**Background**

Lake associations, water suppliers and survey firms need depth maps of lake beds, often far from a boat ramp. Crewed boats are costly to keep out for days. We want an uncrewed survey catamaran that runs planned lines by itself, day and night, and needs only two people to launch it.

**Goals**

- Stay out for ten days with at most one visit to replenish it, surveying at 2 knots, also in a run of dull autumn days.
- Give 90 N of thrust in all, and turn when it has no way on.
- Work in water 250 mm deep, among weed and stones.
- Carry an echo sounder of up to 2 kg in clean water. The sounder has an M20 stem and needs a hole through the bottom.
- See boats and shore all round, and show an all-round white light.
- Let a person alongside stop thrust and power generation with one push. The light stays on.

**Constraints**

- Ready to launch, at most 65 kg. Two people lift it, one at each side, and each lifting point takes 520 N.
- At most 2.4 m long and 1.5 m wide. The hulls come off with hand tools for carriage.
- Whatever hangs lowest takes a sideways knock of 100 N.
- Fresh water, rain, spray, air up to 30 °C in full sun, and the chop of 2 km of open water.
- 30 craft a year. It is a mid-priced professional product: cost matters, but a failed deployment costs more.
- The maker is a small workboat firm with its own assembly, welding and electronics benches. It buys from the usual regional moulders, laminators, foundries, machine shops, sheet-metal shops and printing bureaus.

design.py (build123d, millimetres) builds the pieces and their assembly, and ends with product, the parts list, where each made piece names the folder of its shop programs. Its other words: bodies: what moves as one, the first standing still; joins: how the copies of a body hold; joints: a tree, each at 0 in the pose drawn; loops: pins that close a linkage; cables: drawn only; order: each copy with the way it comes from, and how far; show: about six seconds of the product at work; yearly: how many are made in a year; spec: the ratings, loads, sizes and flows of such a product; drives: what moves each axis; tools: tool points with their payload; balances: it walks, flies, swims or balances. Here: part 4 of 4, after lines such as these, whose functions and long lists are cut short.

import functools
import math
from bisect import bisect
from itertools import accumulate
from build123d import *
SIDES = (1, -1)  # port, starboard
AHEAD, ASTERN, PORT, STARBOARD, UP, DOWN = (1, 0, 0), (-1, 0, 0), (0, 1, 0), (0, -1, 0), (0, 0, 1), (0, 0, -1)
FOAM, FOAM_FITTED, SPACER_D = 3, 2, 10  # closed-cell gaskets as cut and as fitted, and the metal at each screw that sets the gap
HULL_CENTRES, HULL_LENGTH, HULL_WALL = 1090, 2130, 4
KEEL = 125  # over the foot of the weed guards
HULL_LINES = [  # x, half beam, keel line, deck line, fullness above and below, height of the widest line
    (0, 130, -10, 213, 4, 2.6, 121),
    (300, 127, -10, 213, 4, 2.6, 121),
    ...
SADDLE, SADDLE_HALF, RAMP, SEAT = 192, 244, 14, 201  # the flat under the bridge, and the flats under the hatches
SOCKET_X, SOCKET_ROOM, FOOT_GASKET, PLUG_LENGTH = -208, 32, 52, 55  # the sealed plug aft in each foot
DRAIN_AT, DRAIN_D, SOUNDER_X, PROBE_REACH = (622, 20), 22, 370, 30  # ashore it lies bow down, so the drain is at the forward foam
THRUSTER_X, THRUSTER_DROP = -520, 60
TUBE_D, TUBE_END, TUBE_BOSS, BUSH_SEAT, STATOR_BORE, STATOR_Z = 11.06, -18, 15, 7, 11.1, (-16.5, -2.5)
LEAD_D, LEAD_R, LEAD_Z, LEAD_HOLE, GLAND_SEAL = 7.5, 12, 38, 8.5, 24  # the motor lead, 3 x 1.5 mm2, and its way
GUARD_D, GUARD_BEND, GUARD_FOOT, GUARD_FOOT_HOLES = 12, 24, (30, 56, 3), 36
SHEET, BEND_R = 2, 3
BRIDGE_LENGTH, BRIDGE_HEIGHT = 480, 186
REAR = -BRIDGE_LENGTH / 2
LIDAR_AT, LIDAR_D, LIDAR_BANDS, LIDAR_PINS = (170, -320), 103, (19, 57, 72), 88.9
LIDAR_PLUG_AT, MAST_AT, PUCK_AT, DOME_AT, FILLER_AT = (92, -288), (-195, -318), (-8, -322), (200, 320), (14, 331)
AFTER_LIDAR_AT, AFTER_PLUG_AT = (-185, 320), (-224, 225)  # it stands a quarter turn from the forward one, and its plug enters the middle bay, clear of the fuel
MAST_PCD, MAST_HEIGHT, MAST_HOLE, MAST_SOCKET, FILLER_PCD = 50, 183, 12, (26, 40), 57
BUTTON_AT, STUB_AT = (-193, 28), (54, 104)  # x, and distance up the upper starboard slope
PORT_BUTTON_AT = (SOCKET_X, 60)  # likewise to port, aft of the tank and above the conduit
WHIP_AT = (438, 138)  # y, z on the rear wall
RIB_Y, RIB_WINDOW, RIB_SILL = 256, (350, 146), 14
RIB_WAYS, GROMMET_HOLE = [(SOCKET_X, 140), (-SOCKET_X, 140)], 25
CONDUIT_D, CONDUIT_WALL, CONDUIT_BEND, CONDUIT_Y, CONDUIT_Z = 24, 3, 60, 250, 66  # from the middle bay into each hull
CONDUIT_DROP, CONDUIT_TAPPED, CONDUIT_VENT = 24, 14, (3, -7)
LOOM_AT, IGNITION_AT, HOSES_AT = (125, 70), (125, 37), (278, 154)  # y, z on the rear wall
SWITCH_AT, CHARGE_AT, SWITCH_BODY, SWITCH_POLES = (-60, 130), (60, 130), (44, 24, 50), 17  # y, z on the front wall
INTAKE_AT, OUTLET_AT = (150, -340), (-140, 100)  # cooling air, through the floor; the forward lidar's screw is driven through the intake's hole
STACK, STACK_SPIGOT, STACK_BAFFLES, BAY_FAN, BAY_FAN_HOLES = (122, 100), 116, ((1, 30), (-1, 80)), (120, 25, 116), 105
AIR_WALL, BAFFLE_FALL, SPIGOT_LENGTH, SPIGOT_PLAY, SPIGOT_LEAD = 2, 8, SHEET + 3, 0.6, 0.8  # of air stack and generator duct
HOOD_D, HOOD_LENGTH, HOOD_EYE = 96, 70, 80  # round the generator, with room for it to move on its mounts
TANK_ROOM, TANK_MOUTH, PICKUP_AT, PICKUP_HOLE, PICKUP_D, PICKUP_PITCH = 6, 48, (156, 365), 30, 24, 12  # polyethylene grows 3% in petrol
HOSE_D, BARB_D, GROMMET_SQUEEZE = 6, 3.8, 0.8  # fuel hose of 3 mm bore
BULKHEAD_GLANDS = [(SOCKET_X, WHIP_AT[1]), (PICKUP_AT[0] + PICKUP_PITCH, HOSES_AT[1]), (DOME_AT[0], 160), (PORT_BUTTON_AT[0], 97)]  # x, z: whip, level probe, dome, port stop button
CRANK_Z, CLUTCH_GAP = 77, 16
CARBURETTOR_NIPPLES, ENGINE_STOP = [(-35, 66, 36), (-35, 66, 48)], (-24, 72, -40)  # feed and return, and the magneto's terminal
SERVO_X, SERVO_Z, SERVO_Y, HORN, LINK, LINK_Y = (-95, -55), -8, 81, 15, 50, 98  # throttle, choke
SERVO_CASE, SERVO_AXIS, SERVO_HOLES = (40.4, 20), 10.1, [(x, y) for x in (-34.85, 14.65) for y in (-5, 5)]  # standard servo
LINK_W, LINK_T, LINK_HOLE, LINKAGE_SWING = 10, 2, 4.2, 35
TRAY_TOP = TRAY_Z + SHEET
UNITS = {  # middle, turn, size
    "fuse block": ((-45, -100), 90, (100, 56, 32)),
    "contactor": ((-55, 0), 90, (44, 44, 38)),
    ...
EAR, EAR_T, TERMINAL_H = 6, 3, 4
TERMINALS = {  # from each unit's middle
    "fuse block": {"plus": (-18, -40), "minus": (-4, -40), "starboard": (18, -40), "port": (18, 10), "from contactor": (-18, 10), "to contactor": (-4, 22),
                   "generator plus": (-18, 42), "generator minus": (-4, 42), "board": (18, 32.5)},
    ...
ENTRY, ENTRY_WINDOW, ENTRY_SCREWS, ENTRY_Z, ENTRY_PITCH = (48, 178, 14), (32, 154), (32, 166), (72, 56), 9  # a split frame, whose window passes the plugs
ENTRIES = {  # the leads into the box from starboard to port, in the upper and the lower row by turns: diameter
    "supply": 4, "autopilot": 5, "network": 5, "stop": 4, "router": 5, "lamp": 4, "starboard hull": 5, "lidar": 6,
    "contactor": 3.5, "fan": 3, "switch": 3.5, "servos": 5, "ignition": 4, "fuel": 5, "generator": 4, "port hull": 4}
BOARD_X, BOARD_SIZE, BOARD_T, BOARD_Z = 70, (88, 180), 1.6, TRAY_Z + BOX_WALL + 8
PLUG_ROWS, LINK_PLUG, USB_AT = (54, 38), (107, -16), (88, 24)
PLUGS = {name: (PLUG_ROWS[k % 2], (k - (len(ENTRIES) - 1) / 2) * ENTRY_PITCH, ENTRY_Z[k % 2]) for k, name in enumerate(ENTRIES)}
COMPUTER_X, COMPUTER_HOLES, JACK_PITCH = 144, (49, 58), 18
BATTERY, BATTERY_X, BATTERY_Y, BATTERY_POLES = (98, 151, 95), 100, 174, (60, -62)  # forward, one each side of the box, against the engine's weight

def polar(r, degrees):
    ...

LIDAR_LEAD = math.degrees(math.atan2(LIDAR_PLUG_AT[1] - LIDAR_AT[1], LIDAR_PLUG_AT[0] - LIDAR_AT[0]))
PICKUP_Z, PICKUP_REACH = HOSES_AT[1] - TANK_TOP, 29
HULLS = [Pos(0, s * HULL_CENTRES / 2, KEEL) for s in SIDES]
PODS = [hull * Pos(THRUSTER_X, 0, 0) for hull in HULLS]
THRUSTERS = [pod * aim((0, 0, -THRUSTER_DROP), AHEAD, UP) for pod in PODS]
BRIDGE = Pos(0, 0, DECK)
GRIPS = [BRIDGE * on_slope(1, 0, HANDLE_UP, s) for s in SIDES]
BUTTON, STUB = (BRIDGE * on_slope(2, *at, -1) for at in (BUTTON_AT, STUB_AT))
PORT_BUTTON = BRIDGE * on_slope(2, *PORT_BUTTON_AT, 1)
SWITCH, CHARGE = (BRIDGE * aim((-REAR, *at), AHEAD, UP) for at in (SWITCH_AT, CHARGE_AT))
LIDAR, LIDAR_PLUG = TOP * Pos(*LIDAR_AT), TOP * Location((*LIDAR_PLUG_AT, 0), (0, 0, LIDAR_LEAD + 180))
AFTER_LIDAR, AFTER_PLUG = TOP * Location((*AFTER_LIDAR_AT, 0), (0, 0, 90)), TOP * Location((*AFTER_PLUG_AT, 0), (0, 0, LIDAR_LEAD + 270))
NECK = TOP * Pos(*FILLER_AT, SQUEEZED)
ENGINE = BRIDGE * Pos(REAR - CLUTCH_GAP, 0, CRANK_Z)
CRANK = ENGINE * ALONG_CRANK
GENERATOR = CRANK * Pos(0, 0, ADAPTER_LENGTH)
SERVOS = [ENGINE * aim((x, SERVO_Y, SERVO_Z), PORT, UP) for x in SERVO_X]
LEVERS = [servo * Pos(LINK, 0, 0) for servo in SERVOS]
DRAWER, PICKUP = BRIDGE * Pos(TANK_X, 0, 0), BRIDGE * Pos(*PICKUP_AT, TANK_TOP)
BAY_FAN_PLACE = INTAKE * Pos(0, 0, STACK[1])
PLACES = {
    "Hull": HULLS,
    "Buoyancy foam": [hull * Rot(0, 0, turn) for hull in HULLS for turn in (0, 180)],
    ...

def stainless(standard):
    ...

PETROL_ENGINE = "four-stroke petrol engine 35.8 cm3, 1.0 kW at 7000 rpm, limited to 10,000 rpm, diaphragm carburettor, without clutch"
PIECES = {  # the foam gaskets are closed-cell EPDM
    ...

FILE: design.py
    **{name: stainless(standard) for standard, names in {
        "ISO10642 M5x16": ["Bracket screw"],
        "ISO10642 M5x12": ["Hatch screw"],
        "ISO10642 M4x12": ["Filler screw"],
        "ISO10642 M3x12": ["Pad screw"],
        "ISO4017 M8x20": ["Foot bolt"],
        "ISO4017 M6x10": ["Mount bolt"],
        "DIN6799 4": ["Shaft clip"],
        "ISO7089 M6": ["Mount washer"],
        "ISO4762 M6x25": ["Engine screw"],
        "ISO4762 M6x20": ["Engine hub screw", "Generator hub screw"],
        "ISO4762 M6x16": ["Stub screw", "Adapter screw"],
        "ISO4762 M6x12": ["Mount screw"],
        "ISO4762 M5x40": ["Servo plate screw"],
        "ISO4762 M4x30": ["Drawer screw"],
        "ISO4762 M4x20": ["Entry screw"],
        "ISO4762 M4x12": ["Generator screw", "Box lid screw"],
        "ISO4762 M4x10": ["Tray screw", "Cradle screw", "Box screw"],
        "ISO4762 M4x8": ["Unit screw"],
        "ISO4762 M3x16": ["Fan screw"],
        "ISO4762 M3x6": ["Board screw"],
        "ISO7380 M5x10": ["Guard screw", "Lid screw"],
        "ISO7380 M4x10": ["Lamp screw", "Servo screw"],
        "ISO7380 M4x8": ["Cover screw"],
        "ISO7380 M3x8": ["Propeller screw"],
        "ISO7380 M3x6": ["Spindle screw"],
        "ISO4026 M3x4": ["Collar screw"],
        "TAPPING 4.2x38": ["Bay fan screw"],
        "TAPPING 4.2x13": ["Stack screw"],
        "TAPPING 2.9x16": ["Nose screw"],
        "TAPPING 2.9x9.5": ["Arm screw"],
        "CLINCH M4": ["Tray nut", "Cover nut", "Drawer nut"],
        "ISO4035 M8": ["Stub nut"],
    }.items() for name in names},
}


# ---------------------------------------------------------------- copies, joins and the order of assembly

def every(*names):
    return [f"{name}-{k + 1}" for name in names for k in range(len(PLACES[name]))]


def of_side(side, *names):
    """The copies that belong to the port (0) or the starboard (1) side."""
    return [copy for name in names for copy in every(name)[side * len(PLACES[name]) // 2:(side + 1) * len(PLACES[name]) // 2]]


def place_of(copy):
    name, _, number = copy.rpartition("-")
    return PLACES[name][int(number) - 1]


def spot(frame, *point):
    return [round(v, 3) for v in (frame * Pos(*point)).position]


def outward(frame):
    return [round(v, 6) + 0 for v in Plane(frame).z_dir]


def put(copies, way, travel):
    return [{"put": copies, "from": list(way), "travel": travel}]


def led(copies, *moves):
    return [{"put": copies, "path": [list(move) for move in moves]}]


def driven(copies, travel=30):
    """Steps for fasteners and fittings, each along its own axis."""
    ways = {}
    for copy in copies:
        ways.setdefault(tuple(outward(place_of(copy))), []).append(copy)
    return [step for way, some in ways.items() for step in put(some, way, travel)]


def reached_in(copies, travel):
    """Steps for what is fitted inside the bridge: in by the fuel bay's opening, or by the lid's and through the rib's window if it lies beyond; then along its own axis."""
    steps = []
    for copy in copies:
        start = place_of(copy).position - BRIDGE.position
        stops = [start, start + Vector(outward(place_of(copy))) * travel]
        x, y, z = max(-130, min(130, stops[1].X)), stops[1].Y, RIB_SILL + RIB_WINDOW[1] / 2
        if y > RIB_Y:
            stops += [Vector(x, RIB_Y + 120, z), Vector(BRIDGE_LENGTH, RIB_Y + 120, z)]
        else:
            stops += [Vector(x, -RIB_Y - 50, z)] * (y < -RIB_Y)
            y = max(-190, min(190, y))
            stops += [Vector(x, y, stops[-1].Z), Vector(x, y, 2 * BRIDGE_HEIGHT + 100)]
        steps += led([copy], *[[round(v, 4) for v in b - a] for a, b in zip(stops, stops[1:]) if (b - a).length > 0.01])
    return steps


def group(name, first, *steps):
    return [{"group": name, "steps": [{"put": first}, *[step for some in steps for step in some]]}]


def joined(copies, to, how):
    return [[copy, to, how] for copy in copies]


# Screws of the thrusters, the generator set, the handles and the feet go in with medium threadlocker, which is not drawn
# Handle feet, air stack, generator duct, lidar, lamp base and sounder are bedded in marine sealant
JOINS = [
    # TIG. Rib, bulkhead, conduits and handle plates go into the open shell, and pegs and foot plates into the open pan. Then the shell is welded to the pan from outside,
    # the conduits from below, and rib and bulkhead from the middle bay, 21 mm beyond the lid's opening. The bulkhead's seams are tested for leaks
    *joined(every("Rib", "Bulkhead", "Handle plate"), "Bridge shell-1", "weld"), ["Conduit-1", "Bulkhead-1", "weld"], ["Conduit-2", "Rib-1", "weld"],
    *joined(every("Foot peg", "Foot plate", "Bridge shell", "Conduit", "Rib", "Bulkhead"), "Bridge pan-1", "weld"),
    *[[peg, every("Foot plate")[k // 2], "weld"] for k, peg in enumerate(every("Foot peg"))],
    # self-clinching nuts and posts hold by the sheet's flow into an undercut, not by a tight hole
    *joined(every("Lid nut", "Top nut"), "Bridge shell-1", "press"), *joined(every("Tray post", "Drawer post", "Cover nut"), "Bridge pan-1", "press"),
    *joined(every("Tray nut"), "Tray-1", "press"), *joined(every("Drawer nut"), "Drawer-1", "press"),
    *joined([*of_side(0, "Drawer pad"), *every("Adapter boot", "Foot gasket")], "Bridge pan-1", "glue"), *joined([*of_side(1, "Drawer pad"), "Lid gasket-1"], "Bridge shell-1", "glue"),  # self-adhesive
    ["Gap pad-1", "Electronics box-1", "glue"],  # self-adhesive
    *joined(every("Tank strap"), "Fuel tank-1", "tie"),  # the straps are buckled, and pass under drawer or cradle too
    *joined(every("Tank grommet", "Outlet grommet"), "Fuel tank-1", "snap"), ["Tank outlet-1", "Outlet grommet-1", "snap"],
    *joined(every("Rib grommet"), "Rib-1", "snap"), *joined(every("Hose grommet", "Access plug"), "Bridge pan-1", "snap"),
    ["Engine hub-1", "Stub shaft-1", "clamp"], ["Generator hub-1", "Generator rotor-1", "clamp"]]
for side, n in enumerate("12"):
    feet = of_side(side, "Guard foot")
    JOINS += [
        *joined(of_side(side, "Deck boss", "Keel boss", "Drain socket"), f"Hull-{n}", "weld"),  # spin-welded
        *joined(of_side(side, "Front bush", "Rear bush"), f"Bearing tube-{n}", "press"),  # collar and bell trap their flanges
        *joined(of_side(side, "Thruster stator", "Thruster base"), f"Bearing tube-{n}", "glue"),
        [f"Thruster shaft-{n}", f"Thruster rotor-{n}", "press"], [f"Shaft clip-{n}", f"Thruster shaft-{n}", "snap"],
        *joined(of_side(side, "Pad insert"), f"Nozzle-{n}", "press"),  # knurled, and melted in
        *joined(of_side(side, "Handle foot"), f"Handle-{n}", "weld"), *joined(feet[:2], f"Weed guard-{n}", "weld"), *joined(feet[2:], f"Skid-{n}", "weld"),  # TIG, before polishing or passivating
        [f"Conduit bush-{n}", f"Conduit-{n}", "press"], [f"Battery strap-{n}", f"Battery-{n}", "tie"]]

PROPELLERS = ("Left propeller-1", "Right propeller-1")
ENGINE_PARTS = every(*[name for name, piece in PIECES.items() if piece.get("bought") == PETROL_ENGINE])
ORDER = []
for side, name in enumerate(("port", "starboard")):
    def these(*names):
        return of_side(side, *names)

    ORDER += [
        *group(f"{name} rotor", these("Thruster rotor"), put(these("Thruster shaft"), AHEAD, 30), put(these("Shaft clip"), DOWN, 25)),
        *group(f"{name} nozzle", these("Nozzle"), driven(these("Pad insert"), 10)),
        *group(f"{name} thruster", these("Thruster base"), put(these("Bearing tube"), ASTERN, 35), put(these("Thruster stator"), ASTERN, 25), driven(these("Front bush", "Rear bush"), 15),
               put([f"@{name} rotor"], ASTERN, 50), put(these("Shaft collar"), AHEAD, 15), driven(these("Collar screw"), 20),  # the collar is set with a feeler, for 0.2 of end play
               put(these("Nose cone"), AHEAD, 20), driven(these("Nose screw"), 40), put([f"@{name} nozzle"], ASTERN, 45), driven(these("Arm screw"), 18),
               put(these("Thruster bracket"), UP, 20), driven(these("Pad screw"), 18)),
        *group(f"{name} guard", these("Weed guard"), put(these("Guard foot")[:2], UP, 10)),
        *group(f"{name} skid", these("Skid"), put(these("Guard foot")[2:], UP, 10)),
        *group(f"{name} hull", these("Hull"), driven(these("Deck boss", "Deck insert", "Keel boss", "Keel insert"), 25), [{"put": these("Buoyancy foam"), "in_place": "poured"}],
               driven(these("Drain socket"), 20), driven(these("Drain plug"), 25), put([("Blanking plug-1", "Echo sounder-1")[side]], DOWN, 25), driven(these("Sounder nut"), 240),
               driven(these("Keel gland seal"), 20), driven(these("Keel gland"), 20), driven(these("Leak probe"), 240), driven(these("Keel gland nut"), 240),
               put([f"@{name} thruster"], DOWN, 30), driven(these("Bracket screw"), 120), led([f"@{name} guard"], (0, 0, -3), (0, -120, 0)), put([f"@{name} skid"], DOWN, 20), driven(these("Guard screw"), 130),
               led([PROPELLERS[side]], (-42, 0, 0), (0, -120, 0)), [step for screw in these("Propeller screw") for step in led([screw], (-30, 0, 0), (0, -120, 0))],
               put(these("Hatch gasket"), UP, 20), put(these("Hatch cover"), UP, 20), driven(these("Hatch screw"))),
        *group(f"{name} handle", these("Handle"), put(these("Handle foot"), [-v for v in outward(GRIPS[side])], 10)),
        *group(f"{name} battery", these("Battery cradle"), put(these("Battery"), UP, 40), [{"put": these("Battery strap"), "in_place": "threaded"}])]
ORDER += [
    *group("shell", ["Bridge shell-1"], driven(every("Lid nut", "Top nut"), 200), driven(every("Handle plate"), 120), put(every("Rib", "Bulkhead"), DOWN, 200),
           *[led([conduit], (0, 12 * s, 0), (0, 0, -200)) for conduit, s in zip(every("Conduit"), SIDES)]),
    *group("intake", ["Air stack-1"], put(every("Bay fan frame", "Bay fan rotor"), UP, 20), driven(every("Bay fan screw"), 45)),
    *group("bridge", ["Bridge pan-1"], put(every("Tray post", "Drawer post", "Foot peg"), DOWN, 30), put(every("Foot plate"), UP, 200),
           [step for nut in every("Cover nut") for step in led([nut], (-10, 0, 0), (0, 0, 200))], put(["@shell"], UP, 230),
           put(["@port handle"], outward(GRIPS[0]), 20), put(["@starboard handle"], outward(GRIPS[1]), 20), driven(every("Handle bolt"), 150), driven(every("Access plug")),
           put(every("Lidar base", "Lidar window", "Lidar cap", "Lidar head"), UP, 20), driven(every("Lidar screw")[:1], 230), reached_in(every("Lidar screw")[1:], 15),
           put(every("Lamp base"), UP, 100), driven(every("Lamp screw"), 100), put(every("Whip mount", "Whip"), ASTERN, 20),
           driven(every("Lidar plug", "Puck antenna", "Dome antenna", "Stub antenna", "Stop button", "Loom socket", "Ignition gland", "Charge socket", "Foot socket"), 120), driven(every("Foot plug")),
           led(every("Main switch"), (-90, 0, 0), (0, 0, 300)), driven(every("Switch nut"), 40), reached_in(every("Bulkhead gland", "Rib grommet", "Conduit bush")[::-1], 15), put(every("Hose grommet"), ASTERN, 15),
           reached_in(every("Panel nut", "Stub nut", "Bulkhead gland nut")[::-1], 15), reached_in(every("Large panel nut"), 36), reached_in(every("Drawer pad"), 20), put(every("Lamp post", "Lamp lens"), UP, 60),
           led(every("Adapter boot"), (55, 0, 0), (0, 0, 300)), led(every("Mount rubber", "Mount plate"), (20, 0, 0), (0, 0, 20), (50, 0, 0), (0, 0, 300)),
           driven(every("Sealing washer"), 60), driven(every("Mount bolt"), 60), led(every("Engine plate"), (32, 0, 0), (0, 0, 300)), reached_in(every("Mount washer", "Mount screw"), 15),
           led(["@intake"], (0, 0, 20), (-50, 0, 0), (0, 200, 0), (0, 0, 300)), driven(every("Stack screw")[:4]), put(every("Foot gasket"), DOWN, 100)),
    *[step for name in ("Engine", "Generator") for step in group(f"{name.lower()} hub", [f"{name} hub-1"], driven(every(f"{name} hub screw")))],  # each screw is tightened on its shaft
    *group("outrunner", every("Generator stator", "Generator rotor", "Generator bearing inner", "Generator bearing outer"), driven(every("Generator key"), 10), put(["Fan-1"], AHEAD, 20), driven(every("Fan screw"))),
    *group("generator", ["Adapter-1"], put(["@outrunner"], AHEAD, 40), driven(every("Generator screw"), 90), put(["@generator hub"], ASTERN, 80)),
    *group("generator set", ENGINE_PARTS, put(["Stub shaft-1"], AHEAD, 25), driven(every("Stub screw")), driven(every("Engine key"), 80), put(["@engine hub"], AHEAD, 30), put(["Spider-1"], AHEAD, 25),
           put(["@generator"], AHEAD, 70), driven(every("Engine screw"), 60), put(["Servo block-1"], PORT, 70), put(["Servo plate-1"], PORT, 50), driven(every("Servo plate screw"), 50),
           put(every("Servo case", "Servo output"), PORT, 60), driven(every("Servo screw")), driven(every("Carburettor arm")), driven(every("Spindle screw")),
           put(every("Servo link"), PORT, 20), driven(every("Link screw"), 20)),
    *group("tank", ["Fuel tank-1"], driven(every("Tank grommet", "Outlet grommet"), 15), driven(every("Tank outlet"), 130)),
    *group("tank drawer", ["Drawer-1"], driven(every("Drawer nut")), put(["@tank"], UP, 170), [{"put": every("Tank strap"), "in_place": "threaded"}]),
    *group("cap", ["Filler cap-1"], driven(every("Vent valve"), 10), put(["Cap ring-1"], DOWN, 25)),
    *group("tray", ["Tray-1"], driven(every("Tray nut"), 15),
           put(every("Fuse block", "Contactor", "Generator controller", "Thruster controller", "Router", "Autopilot", "Ignition relay"), UP, 20), driven(every("Unit screw"), 60)),
    *group("box", ["Electronics box-1"], put(every("Gap pad"), UP, 90), put(every("Control board", "Navigation computer"), UP, 90), driven(every("Board screw"), 90),
           driven(every("Entry frame")), driven(every("Entry screw")), put(["Box lid-1"], UP, 15), driven(every("Box lid screw"))),  # with its leads, which end in plugs
    {"put": ["@port hull", "@starboard hull"]},  # side by side in a jig
    *put(["@bridge"], UP, 120), *driven(every("Foot washer"), 200), *driven(every("Foot bolt"), 200),
    *led(["@tank drawer"], (0, 0, 2), (BRIDGE_LENGTH, 0, 0)), *driven(every("Drawer screw"), 60),  # the hoses are clipped on with the drawer still 100 mm out
    *put(["Neck gasket-1"], UP, 200), *driven(every("Filler neck"), 200), *driven(every("Filler screw"), 200), *put(["@cap"], UP, 200), *led(every("Bay cover"), (3, 0, 0), (0, 0, 200)), *driven(every("Cover screw")),
    *put(["@generator set"], ASTERN, 200), *led(every("Adapter screw"), (160, 0, 0), (0, 0, 300)),
    *led(every("Generator duct"), (0, 0, SPIGOT_LENGTH + 0.5), (HOOD_LENGTH + 5, 0, 0), (0, 0, 300)), *driven(every("Stack screw")[4:]),  # its hood slides aft over the generator
    *put(["@tray"], UP, 200), *driven(every("Tray screw"), 200), *put(["@box"], UP, 200), *driven(every("Box screw"), 200),
    *put(["@port battery", "@starboard battery"], UP, 400), *driven(every("Cradle screw"), 400),
    *put(["Lid gasket-1"], UP, 200), *driven(every("Lid spacer"), 200), *put(["Lid-1"], UP, 200), *driven(every("Lid screw"), 200)]


# ---------------------------------------------------------------- cables and hoses

def lead(d, colour, frame, *points):
    """A cable through the points of a frame, with its corners rounded."""
    points = [Vector(p) for p in points]
    ways = [(b - a).normalized() for a, b in zip(points, points[1:])]
    marks = [(points[0], ways[0])]
    for corner, before, after in zip(points[1:], ways, ways[1:]):
        back = 3.2 * d * math.tan(math.radians(before.get_angle(after)) / 2)
        marks += [(corner - before * back, before), (corner + after * back, after)]
    marks.append((points[-1], ways[-1]))
    marks = [m for k, m in enumerate(marks) if k == 0 or (m[0] - marks[k - 1][0]).length > 0.5]
    return {"d": d, "finish": f"{colour} rubber", "through": [["frame", spot(frame, *at), [round(v, 3) for v in way]] for at, way in marks]}


def terminal(name, which, rise):
    """Points from a unit's terminal up to the height rise."""
    (x, y), _, size = UNITS[name]
    u, v = TERMINALS[name][which]
    return [(x + u, y + v, TRAY_TOP + size[2] + TERMINAL_H), (x + u, y + v, rise)]


def from_box(name, rise=None):
    """Points from a plug on the control board out through the entry frame, and then up to the height rise."""
    x, y, z = PLUGS[name]
    start = [(COMPUTER_X - JACK_PITCH, y, BOARD_Z + 16), (COMPUTER_X - JACK_PITCH, y, z)] if name == "network" else [(x, y, BOARD_Z + BOARD_T), (x, y, z)]
    return start + ([(RISER_X, y, z), (RISER_X, y, rise)] if rise else [])


def box_lead(name, colour, rise, *points):
    return lead(ENTRIES[name], colour, BRIDGE, *from_box(name, rise), *points)


def link(d, colour, rise, start, end, *between):
    """A lead from one unit's terminal to another's, at the height rise."""
    return lead(d, colour, BRIDGE, *terminal(*start, rise), *[(*at, rise) for at in between], *back(terminal(*end, rise)))


def level(z, *spots):
    return [(x, y, z) for x, y in spots]


def inside(frame, *point):
    """A point of a fitting, in the bridge's frame."""
    return tuple((BRIDGE.inverse() * frame * Pos(*point)).position)


def back(points):
    return points[::-1]


def pole(side, outer, rise, dx=0):
    """Points from a battery's outer (1) or inner (-1) pole up to the height rise."""
    at = (BATTERY_X - BATTERY_POLES[1] + dx, side * (BATTERY_Y + outer * BATTERY_POLES[0] / 2))
    return [(*at, TRAY_TOP + BATTERY[2] + 6), (*at, rise)]


def switch_pole(k, x):
    """Points from the main switch's line (1), auxiliary (0) or load (-1) terminal aft to x."""
    _, y, z = start = inside(SWITCH, k * SWITCH_POLES, 0, -SHEET - SWITCH_BODY[0])
    return [start, (x, y, z)]


def to_socket(side, dx, lane):
    """Points from a lane beside the rib through the conduit to the foot's socket."""
    x, y, cut = SOCKET_X + dx, side * HULL_CENTRES / 2, 0.58 * CONDUIT_BEND
    return [(x, side * lane, CONDUIT_Z), (x, y - side * cut, CONDUIT_Z), (x, y, CONDUIT_Z - cut), (x, y, 12 - CONDUIT_DROP)]


RISER_X, HIGH, LANE, STEM_END = -18, RIB_WAYS[0][1], RIB_Y - 26, BRIDGE_HEIGHT - 10
AFT_WAY, FORE_WAY = SOCKET_X, -SOCKET_X
PLUG_END = SADDLE + FOAM_FITTED - CONDUIT_DROP - 3 - PLUG_LENGTH
# The leads are tied to adhesive bases every 150 mm. Those to the tank and the foot plugs have a loop for service, which is not drawn
CABLES = [
    # supply: single cores of 6 mm2, and of 2.5 mm2 from the charging socket
    lead(6, "red", BRIDGE, *pole(-1, 1, SWITCH_AT[1] + SWITCH_POLES), *back(switch_pole(1, 125))),
    lead(6, "red", BRIDGE, *switch_pole(-1, 110), *back(terminal("fuse block", "plus", SWITCH_AT[1] - SWITCH_POLES))),
    lead(6, "black", BRIDGE, *pole(1, 1, 172), *back(terminal("fuse block", "minus", 172))),
    lead(6, "red", BRIDGE, *pole(1, -1, 163), *back(pole(-1, -1, 163))),
    lead(3.5, "red", BRIDGE, inside(CHARGE, 0, 3, -16), (185, CHARGE_AT[0] - 3, CHARGE_AT[1]), (175, SWITCH_AT[0] + 5, SWITCH_AT[1] + SWITCH_POLES), inside(SWITCH, SWITCH_POLES, -5, -SHEET - SWITCH_BODY[0])),
    lead(3.5, "black", BRIDGE, inside(CHARGE, 0, -3, -16), (185, CHARGE_AT[0] + 3, CHARGE_AT[1]), *back(pole(1, 1, 135, 5))),
    *[lead(d, "orange", BRIDGE, *[inside(GENERATOR, x, -y, 5) for x in (32, z - CRANK_Z)], *back(terminal("generator controller", which, z)))
      for d, which, y, z in ((6, "u", 10, 132), (6, "v", 3, 139), (6, "w", -4, 146), (4, "hall", -11, 152))],
    link(6, "red", 86, ("generator controller", "plus"), ("fuse block", "generator plus")),
    link(6, "black", 100, ("generator controller", "minus"), ("fuse block", "generator minus")),
    link(6, "red", 91, ("fuse block", "to contactor"), ("contactor", "in"), (-38, -48)),
    link(6, "red", 80, ("contactor", "out"), ("fuse block", "from contactor"), (-78, -50)),
    link(7, "red", 84, ("fuse block", "starboard"), ("starboard controller", "supply")),
    link(7, "red", 162, ("fuse block", "port"), ("port controller", "supply")),
    # from the box
    box_lead("supply", "red", None, *back(terminal("fuse block", "board", ENTRY_Z[0]))),
    box_lead("contactor", "grey", None, *back(terminal("contactor", "coil", ENTRY_Z[0]))),
    box_lead("generator", "grey", None, *back(terminal("generator controller", "signal", ENTRY_Z[0]))),
    box_lead("autopilot", "grey", 106, *back(terminal("autopilot", "data", 106))),
    box_lead("network", "blue", 120, *back(terminal("router", "computer", 120))),
    box_lead("router", "blue", 127, *back(terminal("router", "data", 127))),
    box_lead("switch", "grey", SWITCH_AT[1], *back(switch_pole(0, 120))),
    box_lead("ignition", "grey", 112, *back(terminal("ignition relay", "coil", 112))),
    box_lead("stop", "grey", HIGH + 4, *level(HIGH + 4, (AFT_WAY + 4, -LANE), (AFT_WAY + 4, -272)), (-160, -300, 95), (BUTTON_AT[0], -420, 95), inside(BUTTON, 0, 0, -55), inside(BUTTON, 0, 0, -34)),
    lead(5, "grey", BRIDGE, *terminal("ignition relay", "stop", BULKHEAD_GLANDS[3][1]), (PORT_BUTTON_AT[0], 205, BULKHEAD_GLANDS[3][1]), inside(PORT_BUTTON, 0, 0, -48), inside(PORT_BUTTON, 0, 0, -34)),
    box_lead("lamp", "grey", 152, (AFT_WAY - 3, -180, 152), *level(HIGH + 4, (AFT_WAY - 3, -LANE), (AFT_WAY - 3, -285), MAST_AT), (*MAST_AT, BRIDGE_HEIGHT + MAST_SOCKET[0] + 1)),
    box_lead("lidar", "grey", HIGH, *level(HIGH, (FORE_WAY - 3, -150), (FORE_WAY - 3, LIDAR_PLUG_AT[1]), LIDAR_PLUG_AT), (*LIDAR_PLUG_AT, STEM_END)),
    box_lead("fan", "grey", 155, (FORE_WAY + 4, -110, 155), *level(HIGH, (FORE_WAY + 4, -LANE), (FORE_WAY + 4, -300)), inside(BAY_FAN_PLACE, FORE_WAY + 4 - INTAKE_AT[0], -2, BAY_FAN[1] + 6), inside(BAY_FAN_PLACE, BAY_FAN[0] / 2 - 1, -2, BAY_FAN[1])),
    box_lead("servos", "grey", 124, (-202, LOOM_AT[0], 124), (-202, *LOOM_AT), (REAR + 14, *LOOM_AT)),
    box_lead("fuel", "grey", HOSES_AT[1], (BULKHEAD_GLANDS[1][0], 170, HOSES_AT[1]), inside(PICKUP, PICKUP_PITCH, -PICKUP_REACH, PICKUP_Z)),
    box_lead("starboard hull", "grey", 134, (AFT_WAY - 4, -110, 134), *to_socket(-1, -4, 170)),
    box_lead("port hull", "grey", 118, (AFT_WAY - 4, 170, 118), *to_socket(1, -4, 210)),
    lead(4, "blue", BRIDGE, (*LINK_PLUG, BOARD_Z + BOARD_T), (*LINK_PLUG, 55), (COMPUTER_X - 24, 18, 55), (COMPUTER_X - 24, 18, BOARD_Z + 10)),
    lead(4, "black", BRIDGE, (*USB_AT, BOARD_Z + 6), (*USB_AT, 66), (COMPUTER_X, -44, 66), (COMPUTER_X, -44, BOARD_Z + 16)),
    # lidar and antennas
    *[lead(6, "light grey", BRIDGE, inside(plug, 16, 0, 9), inside(lidar, *polar(LIDAR_D / 2 + 6, LIDAR_LEAD), 9)) for plug, lidar in ((LIDAR_PLUG, LIDAR), (AFTER_PLUG, AFTER_LIDAR))],
    lead(6, "grey", BRIDGE, *terminal("router", "after lidar", 159), *level(159, (-190, -150), (-190, 170)), (*AFTER_PLUG_AT, 150), (*AFTER_PLUG_AT, STEM_END)),
    *[lead(3, "black", BRIDGE, *terminal(name, "puck", HIGH - 4), *level(HIGH - 4, (AFT_WAY + dx, -LANE), (AFT_WAY + dx, PUCK_AT[1] + dx), (PUCK_AT[0], PUCK_AT[1] + dx / 2)), (PUCK_AT[0], PUCK_AT[1] + dx / 2, STEM_END))
      for name, dx in (("router", 4), ("autopilot", -4))],
    lead(3, "black", BRIDGE, *terminal("router", "stub", HIGH - 1), *level(HIGH - 1, (AFT_WAY, -LANE + 20), (AFT_WAY, -350)), inside(STUB, 0, 0, -30), inside(STUB, 0, 0, -9)),

    lead(5, "black", BRIDGE, *terminal("router", "whip", 166), (AFT_WAY, 150, 166), *level(WHIP_AT[1], (AFT_WAY, 200), (AFT_WAY, WHIP_AT[0]), (REAR + 10, WHIP_AT[0]))),
    lead(5, "black", BRIDGE, *terminal("autopilot", "dome", 178), (-20, 150, 178), *level(BULKHEAD_GLANDS[2][1], (DOME_AT[0], 160), DOME_AT), (*DOME_AT, STEM_END)),
    lead(5, "grey", HULLS[1], (SOUNDER_X, 0, 14), (SOUNDER_X, 0, 80), (SOCKET_X + 5, 0, 80), (SOCKET_X + 5, 0, PLUG_END)),
    # to the engine: the magneto's stop lead with its earth core, and the servos
    lead(5, "black", BRIDGE, *terminal("ignition relay", "contact", 80), (-202, 154, 80), (-218, *IGNITION_AT), inside(ENGINE, ENGINE_STOP[0], IGNITION_AT[0], ENGINE_STOP[2]), inside(ENGINE, *ENGINE_STOP)),
    *[lead(2.5, "black", ENGINE, *[(u, LOOM_AT[0] + dy, LOOM_AT[1] - CRANK_Z) for u in (CLUTCH_GAP - 20, dy - 27)], *level(20, (dy - 27, LOOM_AT[0] + dy), (dy - 27, 86), (x, SERVO_Y - 22.7)),
           (x, SERVO_Y - 22.7, SERVO_Z + SERVO_AXIS)) for x, dy in zip(SERVO_X, (-3, 3))],
    # fuel hoses of 3 mm bore, feed and return, each end under a spring clip
    *[lead(HOSE_D, "yellow", BRIDGE, inside(PICKUP, dx, 8 - PICKUP_REACH, PICKUP_Z), *level(HOSES_AT[1], (PICKUP_AT[0] + dx, HOSES_AT[0] + dy), (REAR - 30 - dy, HOSES_AT[0] + dy)),
           inside(ENGINE, -14, 120, z), inside(ENGINE, -14, y, z), inside(ENGINE, x - 8, y, z)) for (x, y, z), dx, dy in zip(CARBURETTOR_NIPPLES, (-PICKUP_PITCH, 0), (4, -4))]]
for s, name, hull, rise in zip(SIDES, ("port", "starboard"), HULLS, (170, 70)):
    CABLES += [
        link(3.5, "grey", rise, ("autopilot", name), (f"{name} controller", "signal")),
        lead(LEAD_D, "black", BRIDGE, *terminal(f"{name} controller", "motor", CONDUIT_Z), *to_socket(s, 3.5, abs(UNITS[f"{name} controller"][0][1]))),
        lead(LEAD_D, "black", hull, (SOCKET_X - 3, 0, PLUG_END), (SOCKET_X - 3, 0, 70), (THRUSTER_X + LEAD_Z, 0, 70), (THRUSTER_X + LEAD_Z, 0, LEAD_R - THRUSTER_DROP), (THRUSTER_X + STATOR_Z[1] + 1.2, 0, LEAD_R - THRUSTER_DROP)),
        lead(3, "grey", hull, (SOCKET_X + 1, 6, PLUG_END), (SOCKET_X + 1, 6, 50), (THRUSTER_X + LEAD_Z, PROBE_REACH, 35), (THRUSTER_X + LEAD_Z, PROBE_REACH, HULL_WALL + 8))]


# ---------------------------------------------------------------- axes

def hinge(name, frame, moves=None, base="frame", **more):
    return {"name": name, "type": "hinge", "on": base, "moves": moves or name, "at": spot(frame, 0, 0, 0), "axis": outward(frame), **more}


BODIES = {
    "frame": [],
    **{f"{name} propeller": [PROPELLERS[side], *of_side(side, "Thruster rotor", "Thruster shaft", "Shaft clip", "Shaft collar", "Collar screw", "Propeller screw")] for side, name in enumerate(("port", "starboard"))},
    "crankshaft": every("Engine flywheel", "Stub shaft", "Stub screw", "Engine hub", "Engine hub screw", "Spider", "Generator hub", "Generator hub screw",
                        "Engine key", "Generator key", "Fan", "Fan screw", "Generator rotor", "Generator bearing inner"),
    "lidar": ["Lidar head-1"],
    "after lidar": ["Lidar head-2"],
    "bay fan": ["Bay fan rotor-1"]}
JOINTS = [hinge("port propeller", THRUSTERS[0]), hinge("starboard propeller", THRUSTERS[1]), hinge("crankshaft", CRANK), hinge("lidar", LIDAR), hinge("after lidar", AFTER_LIDAR), hinge("bay fan", BAY_FAN_PLACE)]
LOOPS = []
for k, name in enumerate(("throttle", "choke")):
    BODIES |= {f"{name} horn": [f"Servo output-{k + 1}", f"Link screw-{k + 1}"], f"{name} link": [f"Servo link-{k + 1}"],
               f"{name} lever": [*of_side(k, "Engine spindle", "Carburettor arm", "Spindle screw"), f"Link screw-{k + 3}"]}
    JOINTS += [hinge(name, SERVOS[k], f"{name} horn", range=[-LINKAGE_SWING, LINKAGE_SWING]), hinge(f"{name} link", PLACES["Servo link"][k], base=f"{name} horn"), hinge(f"{name} lever", LEVERS[k])]
    LOOPS.append({"between": [f"{name} link", f"{name} lever"], "at": spot(PLACES["Servo link"][k], LINK, 0, 0), "axis": list(PORT)})

product = {
    "name": "Uncrewed survey catamaran",
    "yearly": 30,
    "balances": True,
    "pieces": PIECES,
    "bodies": BODIES,
    "joins": JOINS,
    "joints": JOINTS,
    "loops": LOOPS,
    "drives": [
        *[{"joint": f"{name} propeller", "by": [f"Thruster stator-{n}", f"Thruster rotor-{n}"], "rated": 0.5, "peak": 0.8, "speed": 18000} for name, n in (("port", 1), ("starboard", 2))],
        {"joint": "crankshaft", "by": ["Generator stator-1", "Generator rotor-1"], "rated": 1.5, "peak": 2.4, "speed": 42000},
        *[{"joint": name, "by": [f"Servo case-{n}", f"Servo output-{n}"], "rated": 0.3, "peak": 1, "speed": 300} for name, n in (("throttle", 1), ("choke", 2))],
        *[{"joint": name, "by": [f"Lidar base-{n}", f"Lidar head-{n}"], "rated": 0.01, "peak": 0.02, "speed": 3600} for name, n in (("lidar", 1), ("after lidar", 2))],
        {"joint": "bay fan", "by": ["Bay fan frame-1", "Bay fan rotor-1"], "rated": 0.01, "peak": 0.016, "speed": 20400}],
    "tools": [{"on": "Echo sounder-1", "at": spot(HULLS[1], SOUNDER_X, 0, -24), "payload_kg": 2}],
    # 25.6 V bus: two 12.8 V 20 Ah batteries in series (protection 50 A), the 40 A main switch on the front wall, and the fuse block; 6 mm2 cores.
    #   The charging socket (15 A fuse) lies on the batteries' side of the switch, so the craft charges when it is off.
    #   generator: three 6 mm2 phases and a Hall lead (orange) to its controller (40 A fuse, 780 W), which cranks the engine and holds the charge to 10 A and 28.4 V.
    #     At 330 rpm a volt it gives 20 V at work, which the controller steps up, and 30 V at the engine's limit: no speed takes the bus past the 32 V of its parts.
    #   thrusters: contactor, a 15 A fuse each, controller (14 A at most), 3 x 1.5 mm2 through conduit, foot plug and keel gland; 10 A at full thrust; pulses from the autopilot.
    # Surveying at 2 knots takes 71 W with the sensors: about 6 hours on the batteries between charges, 1.52 litres of petrol a day, and 5.7 days on the tank.
    # The board (5 A fuse) has five converters for 36 V. 12 V 3 A for two lidars 1.4 A (the after one by way of the router), router 0.5 A and, filtered, the sounder 0.2 A through the starboard foot plug.
    # A second 12 V 2 A for lamp 0.2 A, bay fan 0.55 A, contactor coil 0.25 A and ignition relay, each switched by a transistor.
    # 5 V 2 A three times: computer 1.6 A; autopilot 0.4 A; throttle and choke servos 1 A, through the loom socket in the rear wall.
    # Sensors: tank level on the plug "fuel", a leak probe in each hull on the foot plugs, bus voltage and temperature on the board; five coaxial leads to the antennas.
    # Data: the forward lidar's network pairs cross the board to the router, which has leads of its own to the after lidar and the computer. The autopilot reads the sounder, and has a 3.3 V serial line
    #   and a time pulse to the computer. The microcontroller hangs on the computer's USB, and has its serial line to the generator's controller.
    # Stop: the main switch's auxiliary contact and both stop buttons in series feed contactor coil, ignition relay and the generator's enable input.
    #   The port button's two cores run in the ignition lead, and through the relay's spare terminals. Any one of the three, open,
    #   drops the thrusters, earths the magneto and blocks cranking; the carburettor's pump stops with the engine. After the button, lamp and router stay on.
    # Cooling: the bay fan drives outside air through the starboard bay, past the batteries and the electronics, and last over the generator, whose duct leads it out through the floor.
    # Leads that are not single cores are sheathed, with plus and minus together
    "cables": CABLES,
    "order": ORDER,
    "show": [
        {"move": {"choke": 35, "throttle": -20, "crankshaft": 360, "lidar": 180, "after lidar": 180, "bay fan": -360}, "seconds": 1},
        {"move": {"choke": -35, "throttle": 35, "crankshaft": 1440, "lidar": 540, "after lidar": 540, "bay fan": -1080, "port propeller": -720, "starboard propeller": 720}, "seconds": 2, "steady": True},
        {"move": {"throttle": -35, "crankshaft": 2160, "lidar": 900, "after lidar": 900, "bay fan": -1620, "port propeller": -1260, "starboard propeller": 180}, "seconds": 1.5, "steady": True},
        {"move": {"choke": 0, "throttle": 0, "crankshaft": 2880, "lidar": 1080, "after lidar": 1080, "bay fan": -2160, "port propeller": -1800, "starboard propeller": 720}, "seconds": 1.5, "steady": True}],
    "spec": {"grams": 45000, "size": [HULL_LENGTH, HULL_CENTRES + 2 * HULL_LINES[0][1], None], "volts": 25.6,
             "loads": [{"on": "Handle-2", "newtons": 520, "way": list(UP)},  # half the fuelled craft, lifted with a jerk
                       {"on": "Nozzle-1", "newtons": 45, "way": list(AHEAD)},
                       {"on": "Weed guard-1", "newtons": 100, "way": list(PORT), "at": spot(PODS[0], -30, 0, GUARD_D / 2 - KEEL)}],
             "flows": [{"of": "petrol", "bar": 0.1, "in": spot(NECK, 0, 0, -30), "out": spot(PICKUP, -PICKUP_PITCH, 2 - PICKUP_REACH, PICKUP_Z), "bore": 2.5}]},
}
